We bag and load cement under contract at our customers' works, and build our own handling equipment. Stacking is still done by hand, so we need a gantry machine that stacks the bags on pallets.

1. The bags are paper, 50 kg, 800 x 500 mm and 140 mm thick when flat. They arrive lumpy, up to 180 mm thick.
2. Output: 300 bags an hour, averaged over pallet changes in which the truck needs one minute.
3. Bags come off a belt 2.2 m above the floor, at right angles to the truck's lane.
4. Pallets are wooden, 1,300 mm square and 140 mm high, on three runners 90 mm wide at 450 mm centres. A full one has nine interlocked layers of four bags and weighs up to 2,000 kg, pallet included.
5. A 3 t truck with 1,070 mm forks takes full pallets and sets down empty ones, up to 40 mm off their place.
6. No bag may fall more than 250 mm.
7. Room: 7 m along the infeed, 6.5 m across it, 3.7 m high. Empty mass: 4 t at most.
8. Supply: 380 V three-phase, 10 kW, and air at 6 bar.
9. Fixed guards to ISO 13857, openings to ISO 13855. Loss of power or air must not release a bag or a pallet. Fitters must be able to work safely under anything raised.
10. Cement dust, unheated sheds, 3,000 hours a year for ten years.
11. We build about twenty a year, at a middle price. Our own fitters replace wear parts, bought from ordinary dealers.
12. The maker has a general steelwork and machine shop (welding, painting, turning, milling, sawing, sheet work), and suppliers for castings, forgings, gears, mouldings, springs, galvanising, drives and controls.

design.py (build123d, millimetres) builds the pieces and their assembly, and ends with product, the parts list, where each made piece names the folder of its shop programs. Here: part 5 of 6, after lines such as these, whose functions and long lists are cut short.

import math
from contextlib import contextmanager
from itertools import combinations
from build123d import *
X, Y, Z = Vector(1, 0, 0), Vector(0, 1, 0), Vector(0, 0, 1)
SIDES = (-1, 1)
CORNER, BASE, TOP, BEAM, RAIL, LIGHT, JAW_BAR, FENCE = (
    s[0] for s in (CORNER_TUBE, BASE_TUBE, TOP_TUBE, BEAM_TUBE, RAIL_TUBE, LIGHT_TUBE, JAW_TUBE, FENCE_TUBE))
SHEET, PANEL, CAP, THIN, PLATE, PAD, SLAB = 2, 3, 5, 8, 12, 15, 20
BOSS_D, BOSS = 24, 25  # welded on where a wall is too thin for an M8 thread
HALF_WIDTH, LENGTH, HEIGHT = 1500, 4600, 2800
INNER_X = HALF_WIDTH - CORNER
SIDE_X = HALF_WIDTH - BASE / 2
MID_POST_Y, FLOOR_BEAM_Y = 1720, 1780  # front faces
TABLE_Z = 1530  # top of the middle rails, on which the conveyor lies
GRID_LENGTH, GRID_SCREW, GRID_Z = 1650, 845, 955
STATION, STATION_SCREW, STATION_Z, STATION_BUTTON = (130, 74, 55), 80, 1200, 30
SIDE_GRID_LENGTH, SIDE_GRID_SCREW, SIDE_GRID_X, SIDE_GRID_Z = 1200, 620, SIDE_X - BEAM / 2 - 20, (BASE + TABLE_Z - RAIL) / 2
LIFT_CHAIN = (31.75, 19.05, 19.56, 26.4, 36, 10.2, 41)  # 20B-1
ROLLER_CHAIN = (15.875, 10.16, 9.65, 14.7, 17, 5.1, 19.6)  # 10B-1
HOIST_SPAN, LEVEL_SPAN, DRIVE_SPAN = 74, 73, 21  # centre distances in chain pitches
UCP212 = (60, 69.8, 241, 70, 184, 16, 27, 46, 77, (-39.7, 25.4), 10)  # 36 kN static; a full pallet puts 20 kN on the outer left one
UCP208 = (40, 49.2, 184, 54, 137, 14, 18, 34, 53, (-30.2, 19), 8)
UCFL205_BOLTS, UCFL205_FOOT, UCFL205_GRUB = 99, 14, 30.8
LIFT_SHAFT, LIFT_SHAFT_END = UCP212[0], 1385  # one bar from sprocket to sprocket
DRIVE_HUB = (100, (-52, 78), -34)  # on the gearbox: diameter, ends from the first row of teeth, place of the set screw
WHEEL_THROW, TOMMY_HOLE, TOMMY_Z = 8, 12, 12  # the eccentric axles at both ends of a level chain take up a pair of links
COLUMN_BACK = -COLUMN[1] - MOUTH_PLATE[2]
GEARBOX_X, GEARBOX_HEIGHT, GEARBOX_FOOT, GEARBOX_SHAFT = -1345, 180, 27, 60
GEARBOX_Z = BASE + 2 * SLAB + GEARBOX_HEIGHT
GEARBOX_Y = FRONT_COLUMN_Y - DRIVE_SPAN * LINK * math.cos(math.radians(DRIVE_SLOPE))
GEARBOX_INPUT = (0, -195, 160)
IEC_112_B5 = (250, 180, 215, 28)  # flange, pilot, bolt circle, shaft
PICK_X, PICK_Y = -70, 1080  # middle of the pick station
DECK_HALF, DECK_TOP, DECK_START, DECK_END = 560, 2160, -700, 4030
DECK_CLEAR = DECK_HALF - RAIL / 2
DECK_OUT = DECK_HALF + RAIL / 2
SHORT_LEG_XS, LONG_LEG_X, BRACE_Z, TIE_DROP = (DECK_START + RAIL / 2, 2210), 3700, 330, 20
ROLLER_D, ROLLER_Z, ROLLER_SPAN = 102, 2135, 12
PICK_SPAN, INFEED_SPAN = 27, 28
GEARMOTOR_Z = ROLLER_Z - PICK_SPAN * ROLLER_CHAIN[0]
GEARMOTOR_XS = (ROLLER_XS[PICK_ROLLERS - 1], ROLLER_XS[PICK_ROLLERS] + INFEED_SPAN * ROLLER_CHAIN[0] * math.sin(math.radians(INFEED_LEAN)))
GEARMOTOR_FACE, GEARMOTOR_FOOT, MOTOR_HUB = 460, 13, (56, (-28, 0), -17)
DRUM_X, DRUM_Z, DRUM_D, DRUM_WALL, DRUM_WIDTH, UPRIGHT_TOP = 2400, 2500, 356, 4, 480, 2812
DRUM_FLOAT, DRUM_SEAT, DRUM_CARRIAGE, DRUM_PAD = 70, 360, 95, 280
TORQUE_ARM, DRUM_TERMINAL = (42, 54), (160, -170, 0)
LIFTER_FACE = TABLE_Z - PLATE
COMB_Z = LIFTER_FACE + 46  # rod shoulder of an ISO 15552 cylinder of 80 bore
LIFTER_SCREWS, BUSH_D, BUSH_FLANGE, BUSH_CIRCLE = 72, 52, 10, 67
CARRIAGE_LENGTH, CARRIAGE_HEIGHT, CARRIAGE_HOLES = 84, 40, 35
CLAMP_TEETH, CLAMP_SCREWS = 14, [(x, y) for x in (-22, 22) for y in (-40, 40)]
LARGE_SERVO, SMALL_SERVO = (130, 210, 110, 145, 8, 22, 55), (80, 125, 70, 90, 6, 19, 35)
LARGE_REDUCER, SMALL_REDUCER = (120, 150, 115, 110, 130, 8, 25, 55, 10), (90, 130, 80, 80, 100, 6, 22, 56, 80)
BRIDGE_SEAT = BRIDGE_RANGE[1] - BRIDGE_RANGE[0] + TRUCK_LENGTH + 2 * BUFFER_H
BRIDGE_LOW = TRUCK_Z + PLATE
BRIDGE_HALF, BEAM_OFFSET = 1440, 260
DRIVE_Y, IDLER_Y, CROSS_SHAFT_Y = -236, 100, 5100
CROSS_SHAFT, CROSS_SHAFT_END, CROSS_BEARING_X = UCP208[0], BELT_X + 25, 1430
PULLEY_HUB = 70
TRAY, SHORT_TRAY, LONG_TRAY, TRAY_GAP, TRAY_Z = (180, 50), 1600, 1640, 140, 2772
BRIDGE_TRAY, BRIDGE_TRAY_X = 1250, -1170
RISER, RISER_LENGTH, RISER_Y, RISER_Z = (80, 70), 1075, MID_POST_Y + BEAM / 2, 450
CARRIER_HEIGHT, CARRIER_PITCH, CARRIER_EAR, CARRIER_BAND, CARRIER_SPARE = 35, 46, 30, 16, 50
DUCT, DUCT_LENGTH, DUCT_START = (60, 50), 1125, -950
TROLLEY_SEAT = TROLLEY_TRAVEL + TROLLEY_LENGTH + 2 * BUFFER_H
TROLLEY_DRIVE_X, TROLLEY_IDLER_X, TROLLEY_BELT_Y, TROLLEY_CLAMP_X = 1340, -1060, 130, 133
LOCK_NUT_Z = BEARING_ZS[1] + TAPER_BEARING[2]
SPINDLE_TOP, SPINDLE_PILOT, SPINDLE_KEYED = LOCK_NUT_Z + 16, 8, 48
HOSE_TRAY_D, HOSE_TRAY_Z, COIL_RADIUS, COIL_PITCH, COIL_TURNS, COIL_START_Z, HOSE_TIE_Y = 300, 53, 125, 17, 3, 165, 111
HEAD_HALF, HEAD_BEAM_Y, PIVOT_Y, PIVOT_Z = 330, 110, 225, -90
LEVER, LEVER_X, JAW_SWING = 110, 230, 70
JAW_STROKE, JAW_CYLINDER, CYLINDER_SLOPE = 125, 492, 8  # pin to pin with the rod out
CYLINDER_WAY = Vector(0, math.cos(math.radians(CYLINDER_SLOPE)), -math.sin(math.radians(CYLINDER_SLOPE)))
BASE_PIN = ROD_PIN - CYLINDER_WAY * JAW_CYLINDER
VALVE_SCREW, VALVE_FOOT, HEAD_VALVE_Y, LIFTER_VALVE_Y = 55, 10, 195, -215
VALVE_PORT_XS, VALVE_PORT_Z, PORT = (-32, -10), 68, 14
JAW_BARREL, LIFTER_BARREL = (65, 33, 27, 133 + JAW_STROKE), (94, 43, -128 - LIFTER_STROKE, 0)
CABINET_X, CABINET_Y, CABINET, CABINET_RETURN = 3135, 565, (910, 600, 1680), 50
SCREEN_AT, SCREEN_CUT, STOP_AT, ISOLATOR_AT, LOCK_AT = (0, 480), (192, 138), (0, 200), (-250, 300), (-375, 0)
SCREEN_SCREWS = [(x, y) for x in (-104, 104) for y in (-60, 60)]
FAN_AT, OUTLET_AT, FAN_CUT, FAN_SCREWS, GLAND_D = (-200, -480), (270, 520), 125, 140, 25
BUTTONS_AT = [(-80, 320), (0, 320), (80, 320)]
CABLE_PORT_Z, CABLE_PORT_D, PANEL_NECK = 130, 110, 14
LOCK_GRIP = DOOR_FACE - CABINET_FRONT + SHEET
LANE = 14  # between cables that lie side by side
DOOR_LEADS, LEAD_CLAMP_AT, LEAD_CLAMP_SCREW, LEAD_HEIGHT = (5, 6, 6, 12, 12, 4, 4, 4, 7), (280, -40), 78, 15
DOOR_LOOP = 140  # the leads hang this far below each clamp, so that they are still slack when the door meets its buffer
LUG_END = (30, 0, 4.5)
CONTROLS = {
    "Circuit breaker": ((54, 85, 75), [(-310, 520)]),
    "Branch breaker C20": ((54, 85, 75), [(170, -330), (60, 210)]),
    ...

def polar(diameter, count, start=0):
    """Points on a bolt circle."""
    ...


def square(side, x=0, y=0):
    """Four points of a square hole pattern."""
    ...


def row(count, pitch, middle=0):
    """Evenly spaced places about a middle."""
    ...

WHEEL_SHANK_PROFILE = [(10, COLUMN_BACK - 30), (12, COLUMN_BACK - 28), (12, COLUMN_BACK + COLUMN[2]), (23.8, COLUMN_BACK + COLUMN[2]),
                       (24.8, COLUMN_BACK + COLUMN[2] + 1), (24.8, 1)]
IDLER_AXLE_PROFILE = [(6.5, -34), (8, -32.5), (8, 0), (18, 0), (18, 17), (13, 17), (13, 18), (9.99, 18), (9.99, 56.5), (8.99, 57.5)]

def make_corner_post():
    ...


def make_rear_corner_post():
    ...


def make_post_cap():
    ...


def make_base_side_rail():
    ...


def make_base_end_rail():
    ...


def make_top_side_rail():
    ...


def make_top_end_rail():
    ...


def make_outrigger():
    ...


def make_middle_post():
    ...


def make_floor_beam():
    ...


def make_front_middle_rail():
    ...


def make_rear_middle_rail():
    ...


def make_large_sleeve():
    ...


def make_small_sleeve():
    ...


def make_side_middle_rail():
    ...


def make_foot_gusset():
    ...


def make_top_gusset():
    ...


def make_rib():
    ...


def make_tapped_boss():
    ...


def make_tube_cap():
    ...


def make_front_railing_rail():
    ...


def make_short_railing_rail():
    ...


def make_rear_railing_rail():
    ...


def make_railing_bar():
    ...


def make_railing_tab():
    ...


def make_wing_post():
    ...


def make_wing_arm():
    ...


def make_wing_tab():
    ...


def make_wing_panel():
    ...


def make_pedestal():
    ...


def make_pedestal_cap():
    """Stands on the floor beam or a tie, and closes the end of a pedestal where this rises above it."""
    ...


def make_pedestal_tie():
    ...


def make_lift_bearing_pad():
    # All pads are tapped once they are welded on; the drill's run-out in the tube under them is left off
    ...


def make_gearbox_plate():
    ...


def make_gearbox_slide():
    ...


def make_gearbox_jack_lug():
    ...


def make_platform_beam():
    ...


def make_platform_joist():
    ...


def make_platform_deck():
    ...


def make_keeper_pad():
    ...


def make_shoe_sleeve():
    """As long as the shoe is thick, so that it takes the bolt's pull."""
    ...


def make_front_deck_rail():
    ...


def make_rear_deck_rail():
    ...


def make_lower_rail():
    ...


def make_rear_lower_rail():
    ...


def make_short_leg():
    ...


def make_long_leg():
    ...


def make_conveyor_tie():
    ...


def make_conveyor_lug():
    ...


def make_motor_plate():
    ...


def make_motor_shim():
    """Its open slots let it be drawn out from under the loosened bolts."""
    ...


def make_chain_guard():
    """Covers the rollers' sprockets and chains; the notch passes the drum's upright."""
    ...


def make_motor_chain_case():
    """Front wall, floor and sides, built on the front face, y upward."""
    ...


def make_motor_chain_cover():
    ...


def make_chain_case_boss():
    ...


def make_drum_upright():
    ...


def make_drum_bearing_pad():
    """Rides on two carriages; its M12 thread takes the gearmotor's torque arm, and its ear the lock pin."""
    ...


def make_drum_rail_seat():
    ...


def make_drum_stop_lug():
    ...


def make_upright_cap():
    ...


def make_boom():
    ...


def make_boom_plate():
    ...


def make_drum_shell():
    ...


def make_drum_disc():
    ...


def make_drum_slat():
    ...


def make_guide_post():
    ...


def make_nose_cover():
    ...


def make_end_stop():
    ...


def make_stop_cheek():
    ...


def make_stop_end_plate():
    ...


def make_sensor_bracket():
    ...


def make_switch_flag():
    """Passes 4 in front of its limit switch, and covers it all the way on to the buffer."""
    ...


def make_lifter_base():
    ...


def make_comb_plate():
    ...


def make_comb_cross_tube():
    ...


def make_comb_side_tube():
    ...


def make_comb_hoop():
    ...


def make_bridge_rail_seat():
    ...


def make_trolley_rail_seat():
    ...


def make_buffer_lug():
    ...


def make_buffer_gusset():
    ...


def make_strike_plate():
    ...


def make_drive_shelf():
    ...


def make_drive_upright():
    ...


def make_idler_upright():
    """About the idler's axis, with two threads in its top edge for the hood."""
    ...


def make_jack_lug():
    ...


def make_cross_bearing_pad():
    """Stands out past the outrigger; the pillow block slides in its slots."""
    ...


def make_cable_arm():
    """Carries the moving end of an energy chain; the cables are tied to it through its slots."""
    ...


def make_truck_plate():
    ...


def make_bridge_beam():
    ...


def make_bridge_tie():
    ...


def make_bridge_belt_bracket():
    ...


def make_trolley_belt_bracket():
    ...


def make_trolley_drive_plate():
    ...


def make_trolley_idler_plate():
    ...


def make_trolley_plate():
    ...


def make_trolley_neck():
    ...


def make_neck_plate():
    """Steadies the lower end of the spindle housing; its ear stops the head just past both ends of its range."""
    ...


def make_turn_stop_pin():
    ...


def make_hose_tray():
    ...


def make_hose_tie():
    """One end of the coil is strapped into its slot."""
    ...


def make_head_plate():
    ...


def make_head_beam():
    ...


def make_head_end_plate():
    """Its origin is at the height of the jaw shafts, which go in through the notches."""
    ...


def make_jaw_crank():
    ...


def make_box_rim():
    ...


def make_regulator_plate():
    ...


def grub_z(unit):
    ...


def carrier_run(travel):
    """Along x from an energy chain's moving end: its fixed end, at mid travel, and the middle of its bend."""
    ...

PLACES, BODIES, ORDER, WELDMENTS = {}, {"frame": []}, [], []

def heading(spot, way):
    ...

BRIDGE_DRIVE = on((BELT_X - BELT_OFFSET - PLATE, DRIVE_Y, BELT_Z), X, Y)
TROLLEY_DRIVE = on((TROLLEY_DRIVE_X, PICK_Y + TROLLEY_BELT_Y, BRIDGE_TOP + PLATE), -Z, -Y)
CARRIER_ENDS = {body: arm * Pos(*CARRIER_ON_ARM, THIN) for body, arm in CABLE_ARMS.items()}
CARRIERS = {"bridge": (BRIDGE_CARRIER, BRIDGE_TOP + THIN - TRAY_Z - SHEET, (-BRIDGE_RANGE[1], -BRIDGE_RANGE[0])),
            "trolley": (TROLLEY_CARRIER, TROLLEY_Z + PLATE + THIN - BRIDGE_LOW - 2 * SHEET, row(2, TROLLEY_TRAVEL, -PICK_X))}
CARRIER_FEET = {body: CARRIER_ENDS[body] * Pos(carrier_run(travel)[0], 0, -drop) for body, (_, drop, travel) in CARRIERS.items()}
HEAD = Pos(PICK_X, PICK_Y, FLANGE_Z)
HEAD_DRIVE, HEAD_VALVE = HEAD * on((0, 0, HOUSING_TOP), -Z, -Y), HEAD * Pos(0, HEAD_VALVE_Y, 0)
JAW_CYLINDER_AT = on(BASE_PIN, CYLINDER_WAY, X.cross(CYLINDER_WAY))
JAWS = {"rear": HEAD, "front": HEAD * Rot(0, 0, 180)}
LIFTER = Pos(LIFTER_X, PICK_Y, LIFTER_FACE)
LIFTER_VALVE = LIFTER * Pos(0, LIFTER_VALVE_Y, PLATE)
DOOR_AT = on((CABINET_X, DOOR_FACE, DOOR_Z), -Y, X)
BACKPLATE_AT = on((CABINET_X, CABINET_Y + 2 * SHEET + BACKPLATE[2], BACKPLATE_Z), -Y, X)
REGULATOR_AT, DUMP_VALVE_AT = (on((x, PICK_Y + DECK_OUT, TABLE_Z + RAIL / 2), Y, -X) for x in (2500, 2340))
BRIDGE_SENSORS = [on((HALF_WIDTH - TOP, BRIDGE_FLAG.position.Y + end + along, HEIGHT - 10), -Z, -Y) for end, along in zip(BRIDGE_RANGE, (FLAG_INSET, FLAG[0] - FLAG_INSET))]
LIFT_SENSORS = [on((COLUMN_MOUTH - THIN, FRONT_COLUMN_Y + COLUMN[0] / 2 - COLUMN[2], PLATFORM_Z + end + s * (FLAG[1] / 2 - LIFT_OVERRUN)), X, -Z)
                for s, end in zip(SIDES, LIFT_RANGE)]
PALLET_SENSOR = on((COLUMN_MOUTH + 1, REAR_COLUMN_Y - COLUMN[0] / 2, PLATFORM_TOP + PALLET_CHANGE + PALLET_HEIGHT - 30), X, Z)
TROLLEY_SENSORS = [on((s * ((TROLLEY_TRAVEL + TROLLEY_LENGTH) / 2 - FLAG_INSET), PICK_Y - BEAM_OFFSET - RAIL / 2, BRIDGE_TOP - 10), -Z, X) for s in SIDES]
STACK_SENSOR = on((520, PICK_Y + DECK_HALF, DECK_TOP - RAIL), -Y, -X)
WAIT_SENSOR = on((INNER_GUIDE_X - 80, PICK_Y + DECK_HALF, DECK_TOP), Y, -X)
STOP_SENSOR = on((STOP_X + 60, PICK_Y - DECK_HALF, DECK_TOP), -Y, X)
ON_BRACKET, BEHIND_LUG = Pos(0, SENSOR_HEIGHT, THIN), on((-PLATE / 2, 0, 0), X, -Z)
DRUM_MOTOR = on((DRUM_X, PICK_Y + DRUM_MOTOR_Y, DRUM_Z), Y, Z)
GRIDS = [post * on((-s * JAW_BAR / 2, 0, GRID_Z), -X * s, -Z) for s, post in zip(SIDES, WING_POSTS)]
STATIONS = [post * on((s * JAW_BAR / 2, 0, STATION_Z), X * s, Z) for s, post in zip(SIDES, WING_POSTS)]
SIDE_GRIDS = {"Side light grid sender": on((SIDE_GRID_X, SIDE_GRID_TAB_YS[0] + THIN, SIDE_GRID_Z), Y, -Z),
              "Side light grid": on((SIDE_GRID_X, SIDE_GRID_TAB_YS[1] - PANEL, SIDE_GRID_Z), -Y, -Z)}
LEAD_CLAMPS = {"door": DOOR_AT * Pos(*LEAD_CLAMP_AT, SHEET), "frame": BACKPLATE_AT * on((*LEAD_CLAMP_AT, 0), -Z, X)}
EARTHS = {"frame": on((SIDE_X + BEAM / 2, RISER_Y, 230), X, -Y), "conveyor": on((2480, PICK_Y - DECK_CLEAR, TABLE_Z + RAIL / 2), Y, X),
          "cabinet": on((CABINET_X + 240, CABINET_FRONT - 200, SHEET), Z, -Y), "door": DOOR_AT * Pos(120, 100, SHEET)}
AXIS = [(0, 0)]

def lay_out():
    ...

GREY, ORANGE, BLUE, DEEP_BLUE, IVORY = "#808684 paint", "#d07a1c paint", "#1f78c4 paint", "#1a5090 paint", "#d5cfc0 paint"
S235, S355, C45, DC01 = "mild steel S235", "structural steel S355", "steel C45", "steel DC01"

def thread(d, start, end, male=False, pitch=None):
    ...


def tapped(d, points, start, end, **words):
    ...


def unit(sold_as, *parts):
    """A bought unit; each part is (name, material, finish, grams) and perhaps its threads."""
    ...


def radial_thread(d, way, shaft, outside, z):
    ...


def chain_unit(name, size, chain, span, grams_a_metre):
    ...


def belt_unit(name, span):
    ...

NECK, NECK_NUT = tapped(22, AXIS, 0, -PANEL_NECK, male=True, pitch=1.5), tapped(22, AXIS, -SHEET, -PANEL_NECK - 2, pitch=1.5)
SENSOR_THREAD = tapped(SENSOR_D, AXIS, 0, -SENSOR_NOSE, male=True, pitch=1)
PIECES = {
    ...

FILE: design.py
    **unit("rubber buffer 40 x 40, 70 Shore A, with M8 stud", ("Drum buffer", "rubber", "black rubber", 75, tapped(8, AXIS, 0, -9, male=True))),
    **unit("round knob 70 with M8 insert", ("Box knob", "PA6", "#1c3470 plastic", 110, tapped(8, AXIS, 0, 28))),
    **unit("membrane grommet for a 110 hole and up to 36 cables", ("Cable entry", "rubber", "black rubber", 85)),
    **unit("split strain-relief clamp for nine cables", ("Lead clamp", "PA6", "black plastic", 100)),
    **unit("ring cable lug M8 for 10 mm2", ("Earth lug", "copper", "nickel", 10)),
    **unit("self-adhesive foam tape 10 x 6", ("Door gasket", "foam", "black rubber", 30)),
    **unit("cable gland M25 x 1.5 for 13 to 18, with lock nut",
           ("Cable gland", "PA6", "black plastic", 15, tapped(GLAND_D, AXIS, 0, -9, male=True, pitch=1.5)),
           ("Gland nut", "PA6", "black plastic", 2, tapped(GLAND_D, AXIS, -SHEET, -SHEET - 5, pitch=1.5))),
    **unit("cabinet filter fan for a 125 cut-out, 24 V 8 W, 60 m3/h", ("Filter fan", "ABS", "grey plastic", 520, tapped(5, square(FAN_SCREWS), 0, 9))),
    **unit("cabinet outlet filter for a 125 cut-out", ("Outlet filter", "ABS", "grey plastic", 200, tapped(5, square(FAN_SCREWS), 0, 9))),

    **unit("pillow block UCP212 with cast steel housing, shaft 60", ("Lift pillow block", "cast steel", "dark grey paint", 4200),
           ("Lift pillow block ring", "bearing steel", "bright steel", 850, radial_thread(10, X, LIFT_SHAFT, UCP212[8], grub_z(UCP212)))),
    **unit("pillow block UCP208, shaft 40", ("Cross pillow block", "cast iron", "dark grey paint", 1650),
           ("Cross pillow block ring", "bearing steel", "bright steel", 330, radial_thread(8, X, CROSS_SHAFT, UCP208[8], grub_z(UCP208)))),
    **unit("oval flanged bearing unit UCFL205, shaft 25", ("Flange bearing", "cast iron", "dark grey paint", 540),
           ("Flange bearing ring", "bearing steel", "bright steel", 100, radial_thread(6, X, 25, 33.7, UCFL205_GRUB))),
    **unit("taper roller bearing 32010, 50 x 80 x 20", ("Bearing cup", "bearing steel", "bright steel", 130), ("Bearing cone", "bearing steel", "bright steel", 250)),
    **unit("self-locking slotted nut KM10, M50 x 1.5", ("Lock nut", "steel", "bright steel", 140, tapped(50, AXIS, 0, 11, pitch=1.5))),
    **unit("shaft seal 60 x 80 x 8 NBR", ("Shaft seal", "rubber NBR", "black rubber", 20)),
    **unit("flanged plain guide bush 35 x 52 x 135, steel case with two graphite-plugged bronze liners", ("Guide bush", "phosphor bronze", "bright steel", 1260)),
    **unit(f"profile rail and carriage 25, standard, {BRIDGE_SEAT - 10} long, 26.5 kN", ("Bridge rail", "bearing steel", "ground steel", 13300),
           ("Bridge carriage", "bearing steel", "ground steel", 510, tapped(6, square(CARRIAGE_HOLES), CARRIAGE_HEIGHT, CARRIAGE_HEIGHT - 10))),
    **unit(f"profile rail and carriage 25, standard, {TROLLEY_SEAT - 10} long, 26.5 kN", ("Trolley rail", "bearing steel", "ground steel", 5300),
           ("Trolley carriage", "bearing steel", "ground steel", 510, tapped(6, square(CARRIAGE_HOLES), CARRIAGE_HEIGHT, CARRIAGE_HEIGHT - 10))),
    **unit(f"profile rail and carriage 25, standard, {DRUM_SEAT - 10} long, 26.5 kN", ("Drum rail", "bearing steel", "ground steel", 1080),
           ("Drum carriage", "bearing steel", "ground steel", 510, tapped(6, square(CARRIAGE_HOLES), CARRIAGE_HEIGHT, CARRIAGE_HEIGHT - 10))),

    **unit("sprocket 20B-1, 16 teeth, hub 125 on both sides, bore 95", ("Lift sprocket", C45, "blackened steel", 3750)),
    **unit("sprocket for two chains 20B-1, 16 teeth, hub 125, bore 95", ("Double lift sprocket", C45, "blackened steel", 5200)),
    **unit("cone clamp locking assembly 60 x 95, self-centring, 5400 N m", ("Lift locking assembly", C45, "bright steel", 2000)),
    **unit("cone clamp locking assembly 40 x 65, self-centring, 880 N m", ("Cross locking assembly", C45, "bright steel", 550)),
    **unit("sprocket for two chains 20B-1, 16 teeth, hub 130 long, bore 60, keyway 18",
           ("Gearbox sprocket", C45, "blackened steel", 8200, radial_thread(10, Y, GEARBOX_SHAFT, DRIVE_HUB[0], DRIVE_HUB[2]))),
    **unit("sprocket 10B-1, 16 teeth, bore 22, keyway 6",
           ("Motor sprocket", C45, "blackened steel", 680, radial_thread(6, Y, 22, MOTOR_HUB[0], MOTOR_HUB[2]))),
    **unit("double idler sprocket 20B-1, 16 teeth, on two sealed ball bearings 6210", ("Idler sprocket", C45, "blackened steel", 6400),
           ("Idler sprocket ring", "bearing steel", "bright steel", 660)),
    **unit("roller chain ISO 606 20B-1, 151 links, made up with two anchor bolts M16 of class 10.9, turnbuckle and nuts",
           ("Hoist chain", "steel", "blackened steel", 18900)),
    **unit("rubber buffer 70 x 35, 10 kN, with M12 stud", ("Lift buffer", "rubber", "black rubber", 220, tapped(12, AXIS, 0, -13, male=True))),
    **unit("ball lock pin 25 x 200, stainless 17-4PH, hardened to 40 HRC", ("Service pin", "stainless steel 17-4PH", "bright steel", 1030)),
    **unit("ball lock pin 16 x 75, stainless 17-4PH, hardened to 40 HRC", ("Comb pin", "stainless steel 17-4PH", "bright steel", 290)),
    **unit("ball lock pin 16 x 150, stainless 17-4PH, hardened to 40 HRC", ("Drum pin", "stainless steel 17-4PH", "bright steel", 410)),
    **chain_unit("Level chain", "20B-1", LIFT_CHAIN, LEVEL_SPAN, 3700),
    **chain_unit("Lift drive chain", "20B-1", LIFT_CHAIN, DRIVE_SPAN, 3700),
    **chain_unit("Roller loop chain", "10B-1", ROLLER_CHAIN, ROLLER_SPAN, 950),
    **chain_unit("Pick motor chain", "10B-1", ROLLER_CHAIN, PICK_SPAN, 950),
    **chain_unit("Infeed motor chain", "10B-1", ROLLER_CHAIN, INFEED_SPAN, 950),
    **unit("conveyor roller 102 x 1040 with sealed bearings and double sprocket 10B, 16 teeth", ("Roller", "steel", "zinc steel", 7400),
           ("Roller axle", "steel", "zinc steel", 2500, [thread(12, Z * s * DECK_CLEAR, Z * s * (DECK_CLEAR - 25)) for s in SIDES])),
    **unit("timing pulley HTD 8M, 40 teeth, 30 mm belt, bore 25, keyway", ("Belt pulley", "aluminium", "aluminium", 850, radial_thread(6, Y, 25, PULLEY_HUB, -27))),
    **unit("timing pulley HTD 8M, 40 teeth, 30 mm belt, bore 65", ("Cross pulley", "steel", "blackened steel", 1300)),
    **unit("toothed idler pulley HTD 8M, 40 teeth, on two sealed ball bearings 6204", ("Idler pulley", "aluminium", "aluminium", 850),
           ("Idler pulley ring", "bearing steel", "bright steel", 95)),
    **unit("toothed clamp plate for belt 8M, 30 wide", ("Belt clamp", "aluminium", "aluminium", 245, tapped(6, CLAMP_SCREWS, 0, -15))),
    **belt_unit("Left bridge belt", CROSS_SHAFT_Y - IDLER_Y),
    **belt_unit("Right bridge belt", CROSS_SHAFT_Y - DRIVE_Y),
    **belt_unit("Trolley belt", TROLLEY_DRIVE_X - TROLLEY_IDLER_X),
    **unit("energy chain, inside 25 x 125, 2100 long, with end brackets", ("Bridge energy chain", "PA6-GF30", "black plastic", 130)),
    **unit("energy chain, inside 25 x 75, 940 long, with end brackets", ("Trolley energy chain", "PA6-GF30", "black plastic", 105)),

    **unit("AC servo motor 130 flange, 1.5 kW, 4.8 N m, 3000 rpm, 380 V, absolute encoder, IP65",
           ("Large servo", "aluminium", "black paint", 6500), ("Large servo rotor", "steel", "bright steel", 2500)),
    **unit("AC servo motor 80 flange, 750 W, 2.39 N m, 3000 rpm, 380 V, rotor 1.6 kg cm2, absolute encoder, IP65",
           ("Small servo", "aluminium", "black paint", 1750), ("Small servo rotor", "steel", "bright steel", 900)),
    **unit("planetary reducer size 120, 10:1, 120 N m",
           ("Large reducer", "aluminium", "aluminium", 4200, tapped(8, polar(LARGE_REDUCER[4], 4, 45), 0, -16)
            + tapped(8, polar(LARGE_SERVO[3], 4, 45), -LARGE_REDUCER[1], 20 - LARGE_REDUCER[1])),
           ("Large reducer input", "steel", "bright steel", 600), ("Large reducer output", "steel", "bright steel", 2000)),
    **unit("planetary reducer size 90, two stages, 80:1, 110 N m, 176 N m peak",
           ("Small reducer", "aluminium", "aluminium", 1950, tapped(6, polar(SMALL_SERVO[3], 4, 45), -SMALL_REDUCER[1], 15 - SMALL_REDUCER[1])),
           ("Small reducer input", "steel", "bright steel", 400), ("Small reducer output", "steel", "bright steel", 950)),
    **unit("IEC brake motor 112 B5, long core, 5.5 kW, 1440 rpm, 400 V, spring brake 80 N m, encoder, IP55",
           ("Lift motor", "aluminium", "#16356e paint", 36000), ("Lift motor rotor", "steel", "bright steel", 13500)),
    **unit("helical-bevel gearbox 80:1, 2700 N m, foot mounted, shaft 60, for IEC 112 B5",
           ("Lift gearbox", "cast iron", "#4b5658 paint", 72000,
            tapped(12, [(u, GEARBOX_INPUT[1] + v) for u, v in polar(IEC_112_B5[2], 4, 45)], GEARBOX_INPUT[2], GEARBOX_INPUT[2] - 22)),
           ("Gearbox input", "steel", "bright steel", 7000), ("Gearbox output", "steel", "bright steel", 17000)),
    **unit("helical gear motor 0.55 kW, 400 V, 1400 rpm, 15:1, 53 N m, foot mounted, IP55",
           ("Gearmotor", "aluminium", "#6a706e paint", 15000), ("Gearmotor shaft", "steel", "bright steel", 430)),
    **unit("worm gear motor size 50, 0.37 kW, 400 V, 1400 rpm, 50:1, 73 N m, hollow shaft 25 with shrink disc clamp, torque arm, IP55",
           ("Drum gearmotor", "aluminium", "#6a706e paint", 8800),
           ("Drum gearmotor shaft", "steel", "bright steel", 1500)),
    **unit("ISO air cylinder 50 x 125 with rear clevis, rod clevis, adjustable cushions, reed switches and flow controls with pilot check valves, 1178 N at 6 bar",
           ("Jaw cylinder", "aluminium", "anodised aluminium", 1600), ("Jaw piston", C45, "chrome", 1000)),
    **unit("ISO air cylinder 80 x 200 with adjustable cushions, reed switches and flow controls, 3016 N at 6 bar",
           ("Lifter cylinder", "aluminium", "anodised aluminium", 3500, tapped(10, square(LIFTER_SCREWS), 0, -16)),
           ("Lifter piston", C45, "chrome", 1600, tapped(20, AXIS, COMB_Z - LIFTER_FACE, COMB_Z - LIFTER_FACE + 40, male=True, pitch=1.5))),
    **unit("5/3 solenoid valve G1/4, closed centre, two coils, on sub-base, 24 V 3 W", ("Solenoid valve", "aluminium", "dark grey paint", 520)),
    **unit("safety exhaust and soft-start valve G1/2, two channels, monitored, 24 V 6 W", ("Dump valve", "aluminium", "dark grey paint", 1300)),
    **unit("filter regulator G1/2 with lockable shut-off valve, gauge and pressure switch", ("Air regulator", "aluminium", "dark grey paint", 1400)),

    **unit("proximity limit switch M18, non-flush, range 8, 24 V, PNP", ("Limit switch", "brass", "nickel", 80, SENSOR_THREAD)),
    **unit("diffuse photocell M18, range settable to 2 m, 24 V, PNP", ("Photocell", "brass", "nickel", 80, SENSOR_THREAD)),
    **unit("circuit breaker, three poles, 400 V 32 A", ("Circuit breaker", "PA6", "white plastic", 380)),
    **unit("circuit breaker, three poles, 400 V 20 A", ("Branch breaker C20", "PA6", "white plastic", 380)),
    **unit("circuit breaker, three poles, 400 V 10 A", ("Branch breaker C10", "PA6", "white plastic", 380)),
    **unit("safety light curtain type 4, receiver, 1650 high, resolution 14, 15 ms, 24 V", ("Light grid", "aluminium", "yellow paint", 2300)),
    **unit("safety light curtain type 4, sender, 1650 high, resolution 14, 24 V", ("Light grid sender", "aluminium", "yellow paint", 2200)),
    **unit("safety light curtain type 4, receiver, 1200 high, resolution 14, 12 ms, 24 V", ("Side light grid", "aluminium", "yellow paint", 1700)),
    **unit("safety light curtain type 4, sender, 1200 high, resolution 14, 24 V", ("Side light grid sender", "aluminium", "yellow paint", 1600)),
    **unit("control station IP65 with emergency stop, 2 NC, and reset button, 1 NO", ("Stop station", "PC", "yellow plastic", 270),
           ("Station emergency stop", "PC", "red plastic", 40), ("Station reset button", "PC", "blue plastic", 15)),
    **unit("three-phase line filter 400 V 30 A", ("Line filter", "aluminium", "aluminium", 1400)),
    **unit("safety contactor 400 V 32 A, coil 24 V", ("Contactor", "PA6", "dark grey plastic", 540)),
    **unit("configurable safety relay 24 V, six two-channel inputs, monitored reset, instant and delayed outputs", ("Safety relay", "PA6", "yellow plastic", 350)),
    **unit("power supply 400 V to 24 V 10 A, 240 W", ("Power supply", "aluminium", "aluminium", 1000)),
    **unit("PLC with three servo axes, 24 inputs, 16 outputs, 24 V", ("Controller", "ABS", "dark grey plastic", 800)),
    **unit("servo drive 1.5 kW, 400 V, 5.4 A, 14 A peak, safe torque off, dynamic brake", ("Servo drive", "ABS", "black plastic", 2000)),
    **unit("servo drive 750 W, 400 V, 3.5 A, 9 A peak, safe torque off, dynamic brake", ("Small servo drive", "ABS", "black plastic", 1100)),
    **unit("braking resistor 75 ohm 800 W", ("Braking resistor", "aluminium", "aluminium", 1200)),
    **unit("vector inverter 5.5 kW, 400 V, 13 A, with encoder input and brake relay", ("Lift inverter", "ABS", "dark grey plastic", 3600)),
    **unit("inverter 0.75 kW, 400 V, 2.3 A", ("Conveyor inverter", "ABS", "dark grey plastic", 1200)),
    **unit("terminal strip on rail, 96 ways, with earth terminals and six 2 A fuse terminals", ("Terminal strip", "PA6", "grey plastic", 1500)),
    **unit("supply terminal block, five ways, 400 V 57 A, with screwed finger-safe cover", ("Mains terminals", "PA6", "yellow plastic", 220)),
    **unit("touch screen 7 inch, 24 V", ("Touch screen", "ABS", "black plastic", 800, tapped(5, SCREEN_SCREWS, 0, 9))),
    **unit("industrial push button 22 mm, 1 NO", ("Push button", "PC", "green plastic", 15, NECK), ("Push button contacts", "PA6", "grey plastic", 30, NECK_NUT)),
    **unit("emergency stop mushroom button for a 22 mm hole, with screw-on block of 2 NC contacts",
           ("Emergency stop", "PC", "red plastic", 40, NECK), ("Emergency stop contacts", "PA6", "grey plastic", 50, NECK_NUT)),
    **unit("rotary isolator switch, three poles, 400 V 40 A", ("Isolator", "PC", "yellow plastic", 70, NECK), ("Isolator contacts", "PA6", "grey plastic", 220, NECK_NUT)),
    **unit("quarter-turn cabinet lock, wing knob locked by a key cylinder", ("Door lock", "zinc", "chrome", 50, tapped(22, AXIS, 0, -24, male=True, pitch=1.5)),
           ("Door lock knob", "zinc", "chrome", 60, tapped(5, AXIS, -LOCK_GRIP - 3.5, 10 - LOCK_GRIP)), ("Door lock cam", "steel", "zinc steel", 33),
           ("Door lock nut", "steel", "zinc steel", 10, tapped(22, AXIS, -SHEET, -SHEET - 5, pitch=1.5))),
    **unit("weld-on bullet hinge 16 x 100", ("Hinge pin", S235, GREY, 90), ("Hinge socket", S235, GREY, 60)),

    "Pallet": {"bought": "wooden pallet 1300 x 1300", "material": "pine", "finish": "pine", "grams": 36000, "prop": True},
    "Cement bag": {"bought": "paper bag of cement, 50 kg", "material": "card", "finish": "#a08c66 paint", "grams": 50000, "prop": True},
}
PIECES["Idler axle"]["threads"] = tapped(16, AXIS, IDLER_AXLE_PROFILE[0][1], -6, male=True)
PIECES["Wheel axle"]["threads"] = tapped(24, [(WHEEL_THROW, 0)], WHEEL_SHANK_PROFILE[0][1], COLUMN_BACK, male=True)
PIECES["Spindle"]["threads"] = tapped(50, AXIS, SPINDLE_TOP, LOCK_NUT_Z - 1, male=True, pitch=1.5)


# ---------------------------------------------------------------- cables and hoses

BLACK, RED, AIR, EARTH = "black rubber", "#b01820 plastic", "#2a6fd0 plastic", "#8fb828 plastic"
BEND = 4  # radius in diameters
ENTRY_HOLES = {}
PORT_Y = CABINET_Y + CABINET[1] / 2
RISER_X = SIDE_X + BEAM / 2 + RISER[1] / 2 + 2
UNDER_DECK = TABLE_Z + RAIL + PLATE + 7
UNDER_CURTAIN = SIDE_GRID_Z - SIDE_GRID_LENGTH / 2 - 30


def at(spot, x=0, y=0, z=0):
    """A point given in a copy's own coordinates."""
    return (spot * Pos(x, y, z)).position


def cable(d, *legs, finish=BLACK):
    """Each leg is a body and the corners of the run that is tied to it; between two legs the cable hangs free."""
    through = []
    for body, corners in legs:
        points = [Vector(corner) for corner in corners]
        ways = [(b - a).normalized() for a, b in zip(points, points[1:])]
        stations = [(points[0], ways[0])]
        for corner, before, after in zip(points[1:], ways, ways[1:]):
            reach = BEND * d * math.tan(math.radians(before.get_angle(after) / 2))
            stations += [(corner - before * reach, before), (corner + after * reach, after)]
        through += [[body, tuple(point), tuple(way)] for point, way in stations + [(points[-1], ways[-1])]]
    return {"d": d, "finish": finish, "through": through}


def terminal(name, k, d, end, across=0, y=PORT_Y):
    """From the top (1) or bottom (-1) terminals of a control unit to the free room in front of the units."""
    (_, height, depth), places = CONTROLS[name]
    start = at(BACKPLATE_AT, places[k][0] + across, places[k][1] + end * height / 2, -0.6 * depth)
    bend = start + Z * end * (BEND + 0.5) * d
    return [start, bend, Vector(bend.X, y, bend.Z)]


def jumper(d, source, load):
    """A lead inside the cabinet; each end is a unit's name, its number, top or bottom, and the place along its terminals."""
    start, end = (terminal(name, k, d, side, across, PORT_Y - 70) for name, k, side, across in (source, load))
    return cable(d, ("frame", start + end[::-1]))


def behind_door(lane, place, depth):
    """The start of a lead at the back of a device in the door."""
    return [at(DOOR_AT, *place, depth + run) for run in (0, (BEND + 1.5) * DOOR_LEADS[lane])]


def door_lead(lane, start, name, across, finish=BLACK):
    """Down through the clamp on the door, in a hanging loop to the clamp on the mounting plate, and on to the top of a unit."""
    d, x = DOOR_LEADS[lane], row(len(DOOR_LEADS), LANE)[lane]
    first, second = (at(LEAD_CLAMPS[body], x, 0, BOSS + LEAD_HEIGHT) for body in ("door", "frame"))
    turn = second + Z * 65
    return cable(d, ("door", [*start, (first.X, first.Y, start[-1].Z), first - Z * DOOR_LOOP]),
                 ("frame", [second - Z * DOOR_LOOP, turn, (turn.X, PORT_Y, turn.Z), *terminal(name, 0, d, 1, across)[::-1]]), finish=finish)


def to_port(name, k, d, across, column, tier):
    """From a unit's bottom terminals out through the cabinet's left grommet."""
    y, z = PORT_Y + column * LANE, CABLE_PORT_Z + tier * LANE
    ENTRY_HOLES[column * LANE, tier * LANE] = d
    run = terminal(name, k, d, -1, across, y)
    return run + [(run[0].X, y, z), (CABINET_X - CABINET[0] / 2 - 90 + (column / 2 + tier) * LANE, y, z)]


def up_riser(name, k, d, across, lane):
    """On from the grommet in the bundle to the middle post, and up its duct."""
    column, tier = lane % 4 - 1.5, lane // 4 - 1
    foot = Vector(RISER_X + tier * LANE, RISER_Y + column * LANE, RISER_Z - 70 + tier * LANE)
    return to_port(name, k, d, across, column, tier) + [foot, Vector(foot.X, foot.Y, RISER_Z + 2 * RISER_LENGTH + 45)]

def into_tray(run, lane, y):
    """Up through the gap between the two trays, and along one of them."""
    x, z = CARRIER_ENDS["bridge"].position.X + (lane - 3.5) * LANE, TRAY_Z + SHEET + CARRIER_HEIGHT / 2
    return run + [(x, run[-1].Y, z - 80), (x, run[-1].Y, z), (x, y, z)]


def round_the_bend(moving, across):
    """Corners of a cable's way through the bend of an energy chain."""
    drop, (_, bend) = CARRIERS[moving][1], carrier_run(CARRIERS[moving][2])
    middle = CARRIER_ENDS[moving] * Pos(bend, across, (CARRIER_HEIGHT - drop) / 2)
    return [at(middle * Rot(0, turn, 0), z=-drop / 2 / math.cos(math.radians(15))) for turn in range(15, 180, 30)] + [at(middle, 20, 0, drop / 2)]


def energy_chain_bands():
    for fixed, moving in (("frame", "bridge"), ("bridge", "trolley")):
        for y in row(2, CARRIERS[moving][0] - CARRIER_BAND):
            foot, near, end = (at(spot, -CARRIER_PITCH - out, y, CARRIER_HEIGHT / 2)
                               for spot, out in ((CARRIER_FEET[moving], 0), (CARRIER_ENDS[moving], CARRIER_SPARE), (CARRIER_ENDS[moving], 0)))
            yield cable(CARRIER_BAND, (fixed, [foot, *round_the_bend(moving, y)]), (moving, [near, end]), finish="black plastic")


def onto_bridge(run, d, lane, y):
    """The frame's leg and the start of the bridge's."""
    bend = round_the_bend("bridge", (lane - 3.5) * LANE)
    x, _, z = bend[-1]
    return ("frame", into_tray(run, lane, bend[0].Y) + bend[1:]), [(x, CARRIER_ENDS["bridge"].position.Y + CARRIER_SPARE, z), Vector(x, y, z)]


def along_bridge(run, d, lane, x):
    """On from the bridge's cable arm down into its tray; the first two lanes pass beside the trolley's energy chain."""
    y = CARRIER_ENDS["trolley"].position.Y + (lane - (3.5 if lane > 1 else 5.5)) * LANE
    z = BRIDGE_LOW + 2 * SHEET + CARRIER_HEIGHT / 2
    frame, start = onto_bridge(run, d, lane, y)
    return frame, start + [(BRIDGE_HALF - 100, y, start[-1].Z), (BRIDGE_HALF - 300, y, z), Vector(x, y, z)]


def onto_trolley(run, d, lane, x):
    """Both fixed legs, and the start of the trolley's on its cable arm."""
    bend = round_the_bend("trolley", (lane - 3.5) * LANE)
    frame, bridge = along_bridge(run, d, lane, bend[0].X)
    _, y, z = bend[-1]
    return frame, ("bridge", bridge + bend[1:]), [(CARRIER_ENDS["trolley"].position.X - CARRIER_SPARE, y, z), Vector(PICK_X + x, y, z)]


def servo_plug(spot, reducer, servo, encoder):
    """The last straight into a servo's power or encoder plug."""
    z = -reducer[1] - servo[1] * (0.88 if encoder else 0.55)
    return [at(spot, -servo[0] - 60, 0, z), at(spot, -servo[0], 0, z)]


def sensor_plug(bracket, bend=75):
    return [at(bracket * ON_BRACKET, z=bend), at(bracket * ON_BRACKET, z=50)]


def hanging(x, y, z, radius=320):
    """The bow in which a lead from the hall rises to a point on the outer leg."""
    return [(x + radius * (1 - math.cos(turn)), y, z - radius * math.sin(turn)) for turn in map(math.radians, range(75, -1, -15))]


def servo_cables():
    for encoder, d, small in ((0, 11, 8), (1, 8, 7)):
        across = 30 * encoder - 15
        run = into_tray(up_riser("Servo drive", 0, d, across, encoder), encoder, -60 - LANE * encoder)
        (x, y, _), (near, plug) = run[-1], servo_plug(BRIDGE_DRIVE * Rot(0, 0, 90), LARGE_REDUCER, LARGE_SERVO, encoder)
        low = near.Z - 10 - LANE * encoder
        yield cable(d, ("frame", run + [(x, DRIVE_Y, low), (near.X, DRIVE_Y, low), plug]))
        near, plug = servo_plug(TROLLEY_DRIVE, LARGE_REDUCER, LARGE_SERVO, encoder)
        y = near.Y + 50 * encoder
        frame, run = onto_bridge(up_riser("Servo drive", 1, d, across, 2 + encoder), d, 6 + encoder, y)
        yield cable(d, frame, ("bridge", run + [(near.X, y, run[-1].Z), (near.X, y, near.Z), plug]))
        _, plug = servo_plug(HEAD_DRIVE, SMALL_REDUCER, SMALL_SERVO, encoder)
        *fixed, run = onto_trolley(up_riser("Small servo drive", 0, small, across, 4 + encoder), small, 2 + encoder, 0)
        yield cable(small, *fixed, ("trolley", run + [(PICK_X, run[-1].Y, plug.Z), plug]))


def motor_cables():
    box = Vector(GEARBOX_X, GEARBOX_Y, GEARBOX_Z) + Vector(GEARBOX_INPUT) + Vector(0, -164, 174)
    for column, d, finish in ((-1, 13, RED), (0, 8, BLACK), (1, 8, BLACK)):
        step, z = column * LANE, BEAM + SHEET + 9
        y, x, front = FLOOR_BEAM_Y + BEAM / 2 + step, box.X + 2 * step, box.Y - 90 + step
        run = to_port("Lift inverter", 0, d, 40 * column, column, -2)
        run += [(HALF_WIDTH + 80, MID_POST_Y - 50 + step, 310), (HALF_WIDTH - BASE, MID_POST_Y - 50 + step, UNDER_CURTAIN), (INNER_X - 200, y, 200), (INNER_X - 400, y, z)]
        run += [(DUCT_START - 90 - step, y, z), (DUCT_START - 90 - step, front, z), (x, front, z), (x, front, box.Z), (x, box.Y, box.Z)]
        yield cable(d, ("frame", run), finish=finish)
    for k, x in enumerate(GEARMOTOR_XS):
        box = Vector(x + 95, PICK_Y + GEARMOTOR_FACE - 300, GEARMOTOR_Z)
        yield cable(9, ("frame", under_deck("Conveyor inverter", k, 9, 0, k + 1, box.X) + [(box.X, box.Y - 340, UNDER_DECK), box - Y * 190, box]))
    box, y = at(DRUM_MOTOR, *DRUM_TERMINAL), PICK_Y + DECK_OUT + 15
    run = under_deck("Conveyor inverter", 2, 9, 0, 0, DRUM_X + 20, y, 3) + [(DRUM_X + 20, y, DRUM_Z), (DRUM_X - 50, y, UPRIGHT_TOP)]
    yield cable(9, ("frame", run), ("drum slide", [box + Z * 60, box]))


def under_deck(name, k, d, across, column, x, y=None, tier=2):
    """On from the grommet up the cabinet's side, and along the conveyor's lower rail."""
    run, y = to_port(name, k, d, across, column, tier), y or PICK_Y - DECK_CLEAR + 28 + 10 * column
    return run + [(*run[-1][:2], UNDER_DECK), (run[-1][0], y, UNDER_DECK), (x, y, UNDER_DECK)]


def to_rear(k, y):
    """One of five leads from the terminal strip, along the right base rail."""
    x, z = HALF_WIDTH + 45, BASE + 24 + 7 * k
    run = to_port("Terminal strip", 0, 5, 20 * k - 40, *((2.5, 1), (2, -2), (1, -3), (0, -3), (-1, -3))[k])
    return run + [(x + 30, RISER_Y + 10, 354 + 7 * k), (x, RISER_Y + 120, z), (x, y, z)]


def sensor_cables():
    strip = "Terminal strip", 0, 5
    for k, bracket in enumerate(BRIDGE_SENSORS):
        run, (near, plug) = up_riser(*strip, -280 + 20 * k, 6 + k), sensor_plug(bracket)
        yield cable(5, ("frame", run + [(run[-1].X, near.Y, run[-1].Z), (near.X, near.Y, run[-1].Z + 15), plug]))
    for k, bracket in enumerate(TROLLEY_SENSORS):
        near, plug = sensor_plug(bracket)
        frame, run = along_bridge(up_riser(*strip, -240 + 20 * k, 8 + k), 5, k, BRIDGE_TRAY_X - 30 - LANE * k)
        x, y, low = run[-1].X, run[-1].Y, near.Z - 22 - 7 * k
        yield cable(5, frame, ("bridge", run + [(x, y, low), (x, near.Y, low), (near.X, near.Y, low), plug]))
    for k, bracket in enumerate(LIFT_SENSORS):
        (near, plug), x, z = sensor_plug(bracket, bend=85), HALF_WIDTH + 45, BASE + 10 + 7 * k
        y = near.Y + 50 + 7 * k
        run = to_port(*strip, -200 + 20 * k, 2.5, k - 1) + [(x + 30, RISER_Y + 10, 340 + 7 * k), (x, RISER_Y + 120, z), (x, y, z)]
        yield cable(5, ("frame", run + [(near.X, y, z), (near.X, y, near.Z), near, plug]))
    near, plug = sensor_plug(STACK_SENSOR)
    run = under_deck(*strip, -160, 1.5, near.X, PICK_Y - DECK_CLEAR + 70, 1)
    yield cable(5, ("frame", run + [(near.X, near.Y, UNDER_DECK), near, plug]))
    near, plug = sensor_plug(WAIT_SENSOR)
    yield cable(5, ("frame", under_deck(*strip, -140, 0, near.X, PICK_Y + DECK_OUT + 15) + [near, plug]))
    near, plug = sensor_plug(STOP_SENSOR)
    yield cable(5, ("frame", under_deck(*strip, -120, -2, near.X) + [(near.X, near.Y, UNDER_DECK), near, plug]))
    plug = at(REGULATOR_AT, -27, 30, THIN + 70)
    yield cable(5, ("frame", under_deck(*strip, -60, -2.5, plug.X, plug.Y, 1) + [plug]))
    near, plug = sensor_plug(PALLET_SENSOR)
    run = to_rear(0, near.Y)
    yield cable(5, ("frame", run + [(near.X, near.Y, run[-1][2]), near, plug]))
    plugs = [at(grid, GRID_LENGTH / 2, 0, BOSS + 28) for grid in GRIDS] + [at(station, -STATION[0] / 2, 0, BOSS + 28) for station in STATIONS]
    for k, plug in enumerate(plugs):
        run, z = to_rear(k + 1, LENGTH - 200), 12 + 7 * k
        x, y = run[-1][0], LENGTH + 25
        across = [(-x, y, z)] if plug.X < 0 else []
        yield cable(5, ("frame", run + [(x, LENGTH - 110, z), (x, y, z), *across, (plug.X, plug.Y - 60, z), (plug.X, plug.Y, z), plug]))
    for s, grid, hole in zip(SIDES, SIDE_GRIDS.values(), ((-2, -2), (1, 3))):
        plug, y, z = at(grid, SIDE_GRID_LENGTH / 2, 0, 28), MID_POST_Y - 50 + 2 * s * LANE, BEAM + 8
        run = to_port(*strip, 70 + 10 * s, *hole) + [(HALF_WIDTH + 80, y, 310), (plug.X, y, UNDER_CURTAIN)]
        yield cable(5, ("frame", run + [(plug.X, y, z), (plug.X, plug.Y, z), plug]))


def earth_lug(name):
    """The last straight into the lug on an earth point."""
    spot = EARTHS[name] * Pos(0, 0, BOSS) * Pos(LUG_END)
    return [at(spot, 45), at(spot)]


def earth_leads():
    strip = "Terminal strip", 0, 6
    near, lug = earth_lug("frame")
    yield cable(6, ("frame", to_port(*strip, 200, -2.5, -1) + [near, lug]), finish=EARTH)
    run, (_, lug) = to_port(*strip, 220, -2.5, 0), earth_lug("conveyor")
    yield cable(6, ("frame", run + [(*run[-1][:2], lug.Z), (run[-1][0], lug.Y, lug.Z), lug]), finish=EARTH)
    run, (_, lug) = terminal(*strip, -1, 240), earth_lug("cabinet")
    yield cable(6, ("frame", run + [(lug.X, PORT_Y, lug.Z), lug]), finish=EARTH)
    yield door_lead(1, earth_lug("door")[::-1], strip[0], 260, EARTH)


def onto_head(run, d, k, end):
    """Down through the trolley plate into the spiral; k is 0 for the hose and 1 for the cable, which lies on it."""
    *fixed, start = onto_trolley(run, d, 5 - k, 110 + k * LANE)
    (x, _, z), y, over = start[-1], PICK_Y - COIL_RADIUS - k * LANE, k * COIL_PITCH / 2
    low, high = HOSE_TRAY_Z + PANEL + 6 + over, COIL_START_Z - COIL_PITCH / 4 + over
    radius = COIL_RADIUS / math.cos(math.radians(15))
    rise = [(turn, low + COIL_PITCH * (COIL_TURNS - turn / 360)) for turn in range(15, 360 * COIL_TURNS, 30)]
    entry = [(turn, rise[0][1] + (high - rise[0][1]) * (15 - turn) / 90) for turn in (-75, -45, -15)]
    coil = [at(HEAD * Rot(0, 0, turn), radius, 0, height) for turn, height in entry + rise]
    drop = at(HEAD, k * LANE - 110, -COIL_RADIUS, high)
    return cable(d, *fixed, ("trolley", start + [(x, y, z), (drop.X, y, z), drop] + coil[:20]), ("head", coil[21:] + [at(HEAD, COIL_RADIUS, HEAD_VALVE_Y, low)] + end))


def valve_lines():
    strip = "Terminal strip", 0, 6
    coil, inlet = at(LIFTER_VALVE, 27, -14, 70), at(LIFTER_VALVE, 5, -17, 30)
    yield cable(6, ("frame", under_deck(*strip, -100, -1, coil.X) + [coil - Y * 90, coil]))
    yield onto_head(up_riser(*strip, -80, 10), 6, 1, [at(HEAD_VALVE, 44, 0, 72)])
    supply, regulated = (at(REGULATOR_AT, x, y, THIN + 45) for x, y in ((-110, 18), (35, 0)))
    dump, first, second = (at(DUMP_VALVE_AT, x, y, THIN + 45) for x, y in ((-35, 0), (35, -12), (35, 12)))
    x, y, z = LONG_LEG_X + RAIL / 2 + 12, PICK_Y - DECK_HALF, DECK_TOP - 1.5 * RAIL
    far, high, down = PICK_Y + DECK_OUT + 20, DECK_TOP - 50, supply + X * 60
    yield cable(10, ("frame", hanging(x, y, 1900) + [(x, y, z), (x, far, z), (x - 120, far, high), (down.X, far, high), down, supply]))
    yield cable(12, ("frame", [regulated, dump]), finish=AIR)
    plug = at(DUMP_VALVE_AT, -18, UNDER_DECK - DUMP_VALVE_AT.position.Z, THIN + 28)
    yield cable(6, ("frame", under_deck("Safety relay", 0, 6, 17, -1, plug.X, plug.Y - 120, 3) + [plug]))
    x, y = first.X - 150, PICK_Y - DECK_CLEAR + 56
    run = [first, (x, first.Y, first.Z), (x, first.Y, UNDER_DECK + 15), (x, y, UNDER_DECK + 15), (inlet.X, y, UNDER_DECK - 6), inlet - Y * 80, inlet]
    yield cable(10, ("frame", run), finish=AIR)
    x = RISER_X + RISER[1] / 2 + 8
    run = [second, (x, RISER_Y + 30, second.Z), Vector(x, RISER_Y + 30, RISER_Z + 2 * RISER_LENGTH)]
    yield onto_head(run, 10, 0, [at(HEAD_VALVE, 45, 0, 40)])
    for k, x in enumerate(VALVE_PORT_XS):
        start, top = (at(LIFTER_VALVE, x, 0, VALVE_PORT_Z + rise) for rise in (0, 34))
        port = cylinder_port(LIFTER, LIFTER_BARREL, k)[1]
        yield cable(8, ("frame", [start, top, top - Y * (95 - 20 * k), (port.X, top.Y - 95 + 20 * k, port.Z), port]), finish=AIR)
        start, top = (at(HEAD_VALVE, x, 0, VALVE_PORT_Z + rise) for rise in (0, 26))
        for side, half in JAWS.items():
            near, port = cylinder_port(half * JAW_CYLINDER_AT, JAW_BARREL, k)
            y = PICK_Y + HEAD_VALVE_Y + 50 + 10 * k
            over = [(top.X, y, top.Z), (near.X, y, top.Z)]
            yield cable(6, ("head", [start, top, *over, (Vector(over[-1]) + near) / 2 - (near - Vector(over[-1])).normalized() * 8]),
                        (side + " barrel", [near - (near - Vector(over[-1])).normalized() * 26, near, port]), finish=AIR)


def cylinder_port(spot, barrel, front):
    side, cap, start, end = barrel
    return [at(spot, 0, -side / 2 - PORT - out, end - cap / 2 if front else start + cap / 2) for out in (30 + 10 * front, 0)]


def cabinet_wiring():
    strip, x, y = "Terminal strip", LONG_LEG_X - RAIL / 2 - 18, PICK_Y - DECK_CLEAR + 15
    inside = terminal("Mains terminals", 0, 16, -1)
    mains = hanging(x + 40, y, 1420) + [(x + 40, y, 1500), (x, y + 140, 1500), (x, y, 900), (x, y, CABLE_PORT_Z), (x + 50, PORT_Y, CABLE_PORT_Z)]
    yield cable(16, ("frame", mains + [(inside[0].X, PORT_Y, CABLE_PORT_Z)] + inside[::-1]))
    yield door_lead(3, behind_door(3, (ISOLATOR_AT[0], ISOLATOR_AT[1] - 15), 70), "Mains terminals", -10)
    yield {**jumper(6, ("Mains terminals", 0, 1, 18), (strip, 0, 1, 285)), "finish": EARTH}
    yield door_lead(4, behind_door(4, (ISOLATOR_AT[0], ISOLATOR_AT[1] + 5), 70), "Circuit breaker", 0)
    yield jumper(8, ("Circuit breaker", 0, -1, -15), ("Line filter", 0, -1, 0))
    yield jumper(8, ("Line filter", 0, 1, -15), ("Contactor", 0, 1, 0))
    yield jumper(8, ("Contactor", 0, -1, -5), ("Contactor", 1, -1, 5))
    yield jumper(8, ("Contactor", 1, 1, 0), (strip, 0, 1, 140))
    branches = {("Branch breaker C20", 0): "Lift inverter", ("Branch breaker C20", 1): "Servo drive",
                ("Branch breaker C10", 0): "Small servo drive", ("Branch breaker C10", 1): "Conveyor inverter"}
    before, stopped = ("Controller", 0), ("Safety relay", 0)
    for n, (breaker, name) in enumerate(branches.items()):
        yield jumper(8, (strip, 0, 1, 25 * n), (*breaker, 1, 0))
        for k in range(len(CONTROLS[name][1])):
            yield jumper(8, (*breaker, -1, 16 * k - 8), (name, k, 1, 0))
            yield jumper(5, (*before, 1, 18), (name, k, 1, -18))
            yield jumper(4, (*stopped, 1, -12), (name, k, 1, 10))
            before = stopped = name, k
    yield jumper(6, ("Lift inverter", 0, 1, 50), ("Braking resistor", 0, 1, 0))
    yield jumper(6, ("Servo drive", 0, 1, 32), ("Braking resistor", 1, 1, 0))
    yield jumper(8, ("Line filter", 0, 1, 15), ("Branch breaker C10", 2, 1, 0))
    yield jumper(6, ("Branch breaker C10", 2, -1, 0), ("Power supply", 0, 1, 0))
    for n, end in enumerate((("Power supply", 0, -1, 0), ("Safety relay", 0, -1, 8), ("Controller", 0, -1, -70), ("Safety relay", 0, 1, -7))):
        yield jumper(5, (strip, 0, 1, -40 - 20 * n), end)
    yield jumper(5, (strip, 0, 1, -120), ("Safety relay", 0, 1, 10))
    for k in range(2):
        yield jumper(4, ("Safety relay", 0, -1, -8 * k), ("Contactor", k, -1, 16))
    yield jumper(10, ("Controller", 0, -1, -30), (strip, 0, 1, -180))
    yield jumper(5, ("Safety relay", 0, -1, -16), ("Controller", 0, -1, 40))
    over_clamp = at(DOOR_AT, LEAD_CLAMP_AT[0] - 150, LEAD_CLAMP_AT[1] + 70, 50)
    yield door_lead(0, behind_door(0, (FAN_AT[0] + 55, FAN_AT[1] + 55), 60) + [over_clamp], strip, 230)
    yield door_lead(2, behind_door(2, STOP_AT, 50), "Safety relay", 4)
    for k, place in enumerate(BUTTONS_AT[::-1]):
        yield door_lead(5 + k, behind_door(5 + k, (place[0], place[1] + 5 * k), 45), *(("Controller", 15 * k - 70) if k else ("Safety relay", 16)))
    yield door_lead(8, behind_door(8, SCREEN_AT, 35), "Controller", -10)


def cables():
    return [*servo_cables(), *motor_cables(), *sensor_cables(), *valve_lines(), *cabinet_wiring(), *earth_leads(), *energy_chain_bands()]


# ---------------------------------------------------------------- the product

SOLIDS = {}


def copies(name, piece):
    """The piece at each of its places."""
    placed = [spot * piece for spot in PLACES[name]]
    SOLIDS.update({f"{name}-{k + 1}": solid for k, solid in enumerate(placed)})
    return placed


def seams(names):
    """A weld between each two copies of a weldment that lie against each other."""
    boxes, found = {name: SOLIDS[name].bounding_box() for name in names}, []
    for a, b in combinations(names, 2):
        shared = sorted(min(p, q) - max(r, s) for p, q, r, s in zip(boxes[a].max, boxes[b].max, boxes[a].min, boxes[b].min))
        if shared[0] > -0.3 and shared[1] > 0.9 and shared[2] > 11 and SOLIDS[a].distance_to(SOLIDS[b]) < 0.3:
            found.append([a, b, "weld"])
    return found


def joint(name, kind, parent, body, at, axis, travel, **words):
    return {"name": name, "type": kind, "on": parent, "moves": body, "at": tuple(at), "axis": tuple(axis), "range": travel, **words}


def jaw_joints(side, half):
    """A jaw, and the barrel and piston of its cylinder."""
    pivot, pin = ((half * Pos(point)).position for point in (Vector(0, PIVOT_Y, PIVOT_Z), BASE_PIN))
    return [joint(side + " jaw", "hinge", "head", side + " jaw", pivot, heading(half, X), (0, JAW_SWING)),
            joint(side + " barrel", "hinge", "head", side + " barrel", pin, heading(half, X), (-5, 5)),
            joint(side + " piston", "slide", side + " barrel", side + " piston", pin, heading(half, CYLINDER_WAY), (-JAW_STROKE, 0))]


def drive(name, by, rated, peak, speed, **words):
    return {"joint": name, "by": by, "rated": rated, "peak": peak, "speed": speed, **words}


if __name__ == "__main__":
    lay_out()
    wiring = cables()
    assembly = Compound(children=[
        *copies("Corner post", make_corner_post()),  # Corner post
        *copies("Rear corner post", make_rear_corner_post()),  # Rear corner post
        *copies("Post cap", make_post_cap()),  # Post cap
        *copies("Base side rail", make_base_side_rail()),  # Base side rail
        *copies("Base end rail", make_base_end_rail()),  # Base end rail
        *copies("Top side rail", make_top_side_rail()),  # Top side rail
        *copies("Top end rail", make_top_end_rail()),  # Top end rail
        *copies("Outrigger", make_outrigger()),  # Outrigger
        *copies("Middle post", make_middle_post()),  # Middle post
        *copies("Floor beam", make_floor_beam()),  # Floor beam
        *copies("Front middle rail", make_front_middle_rail()),  # Front middle rail
        *copies("Rear middle rail", make_rear_middle_rail()),  # Rear middle rail
        *copies("Side middle rail", make_side_middle_rail()),  # Side middle rail
        *copies("Foot gusset", make_foot_gusset()),  # Foot gusset
        *copies("Top gusset", make_top_gusset()),  # Top gusset
        *copies("Rib", make_rib()),  # Rib
        *copies("Tube cap", make_tube_cap()),  # Tube cap
        *copies("Railing tab", make_railing_tab()),  # Railing tab
        *copies("Guard tab", make_railing_tab()),  # Guard tab
        *copies("Pedestal", make_pedestal()),  # Pedestal
        *copies("Pedestal cap", make_pedestal_cap()),  # Pedestal cap
        *copies("Lift bearing pad", make_lift_bearing_pad()),  # Lift bearing pad
        *copies("Gearbox plate", make_gearbox_plate()),  # Gearbox plate
        *copies("Platform beam", make_platform_beam()),  # Platform beam
        *copies("Platform joist", make_platform_joist()),  # Platform joist
        *copies("Platform deck", make_platform_deck()),  # Platform deck
        *copies("Keeper pad", make_keeper_pad()),  # Keeper pad
        *copies("Front deck rail", make_front_deck_rail()),  # Front deck rail
        *copies("Short leg", make_short_leg()),  # Short leg
        *copies("Long leg", make_long_leg()),  # Long leg
        *copies("Conveyor tie", make_conveyor_tie()),  # Conveyor tie
        *copies("Conveyor lug", make_conveyor_lug()),  # Conveyor lug
        *copies("Motor plate", make_motor_plate()),  # Motor plate
        *copies("Drum upright", make_drum_upright()),  # Drum upright
        *copies("Upright cap", make_upright_cap()),  # Upright cap
        *copies("Boom", make_boom()),  # Boom
        *copies("Boom plate", make_boom_plate()),  # Boom plate
        *copies("Drum shell", make_drum_shell()),  # Drum shell
        *copies("Drum disc", make_drum_disc()),  # Drum disc
        *copies("Drum slat", make_drum_slat()),  # Drum slat
        *copies("Guide post", make_guide_post()),  # Guide post
        *copies("Sensor bracket", make_sensor_bracket()),  # Sensor bracket
        *copies("Lifter base", make_lifter_base()),  # Lifter base
        *copies("Comb plate", make_comb_plate()),  # Comb plate
        *copies("Comb cross tube", make_comb_cross_tube()),  # Comb cross tube
        *copies("Comb side tube", make_comb_side_tube()),  # Comb side tube
        *copies("Comb hoop", make_comb_hoop()),  # Comb hoop
        *copies("Bridge rail seat", make_bridge_rail_seat()),  # Bridge rail seat
        *copies("Buffer lug", make_buffer_lug()),  # Buffer lug
        *copies("Drive shelf", make_drive_shelf()),  # Drive shelf
        *copies("Pedestal tie", make_pedestal_tie()),  # Pedestal tie
        *copies("Jack lug", make_jack_lug()),  # Jack lug
        *copies("Cross bearing pad", make_cross_bearing_pad()),  # Cross bearing pad
        *copies("Regulator plate", make_regulator_plate()),  # Regulator plate
        *copies("Box rim", make_box_rim()),  # Box rim
        *copies("Rear deck rail", make_rear_deck_rail()),  # Rear deck rail
        *copies("Lower rail", make_lower_rail()),  # Lower rail
        *copies("Switch flag", make_switch_flag()),  # Switch flag
        *copies("Gearbox slide", make_gearbox_slide()),  # Gearbox slide
        *copies("Gearbox jack lug", make_gearbox_jack_lug()),  # Gearbox jack lug
        *copies("Tapped boss", make_tapped_boss()),  # Tapped boss
        *copies("Chain guard", make_chain_guard()),  # Chain guard
        *copies("Motor chain case", make_motor_chain_case()),  # Motor chain case
        *copies("Motor chain cover", make_motor_chain_cover()),  # Motor chain cover
        *copies("Chain case boss", make_chain_case_boss()),  # Chain case boss
        *copies("Drum bearing pad", make_drum_bearing_pad()),  # Drum bearing pad
        *copies("Buffer gusset", make_buffer_gusset()),  # Buffer gusset
        *copies("Jaw crank", make_jaw_crank()),  # Jaw crank
        *copies("Hose tie", make_hose_tie()),  # Hose tie
        *copies("Hose tray", make_hose_tray()),  # Hose tray
        *copies("Wing panel", make_wing_panel()),  # Wing panel
        *copies("Wing tab", make_wing_tab()),  # Wing tab
        *copies("Wing arm", make_wing_arm()),  # Wing arm
        *copies("Wing post", make_wing_post()),  # Wing post
        *copies("Drum stop lug", make_drum_stop_lug()),  # Drum stop lug
        *copies("Drum rail seat", make_drum_rail_seat()),  # Drum rail seat
        *copies("Rear lower rail", make_rear_lower_rail()),  # Rear lower rail
        *copies("Large sleeve", make_large_sleeve()),  # Large sleeve
        *copies("Small sleeve", make_small_sleeve()),  # Small sleeve
        *copies("Shoe sleeve", make_shoe_sleeve()),  # Shoe sleeve
        *copies("Motor shim", make_motor_shim()),  # Motor shim
        *copies("Drive upright", make_drive_upright()),  # Drive upright
        *copies("Idler upright", make_idler_upright()),  # Idler upright
        *copies("Trolley neck", make_trolley_neck()),  # Trolley neck
        *copies("Neck plate", make_neck_plate()),  # Neck plate
        *copies("Turn stop pin", make_turn_stop_pin()),  # Turn stop pin
        *copies("Cable arm", make_cable_arm()),  # Cable arm
        *copies("Strike plate", make_strike_plate()),  # Strike plate
        *copies("Stop end plate", make_stop_end_plate()),  # Stop end plate
        *copies("Front railing rail", make_front_railing_rail()),  # Front railing rail
        *copies("Short railing rail", make_short_railing_rail()),  # Short railing rail
        *copies("Rear railing rail", make_rear_railing_rail()),  # Rear railing rail
        *copies("Railing bar", make_railing_bar()),  # Railing bar
        *copies("Nose cover", make_nose_cover()),  # Nose cover
        *copies("End stop", make_end_stop()),  # End stop
        *copies("Stop cheek", make_stop_cheek()),  # Stop cheek
        *copies("Trolley rail seat", make_trolley_rail_seat()),  # Trolley rail seat
        *copies("Truck plate", make_truck_plate()),  # Truck plate
        *copies("Bridge beam", make_bridge_beam()),  # Bridge beam
        *copies("Bridge tie", make_bridge_tie()),  # Bridge tie
        *copies("Bridge belt bracket", make_bridge_belt_bracket()),  # Bridge belt bracket
        *copies("Trolley belt bracket", make_trolley_belt_bracket()),  # Trolley belt bracket
        *copies("Trolley drive plate", make_trolley_drive_plate()),  # Trolley drive plate
        *copies("Trolley idler plate", make_trolley_idler_plate()),  # Trolley idler plate
        *copies("Trolley plate", make_trolley_plate()),  # Trolley plate
        *copies("Head plate", make_head_plate()),  # Head plate

        *copies("Head beam", make_head_beam()),  # Head beam
        *copies("Head end plate", make_head_end_plate()),  # Head end plate
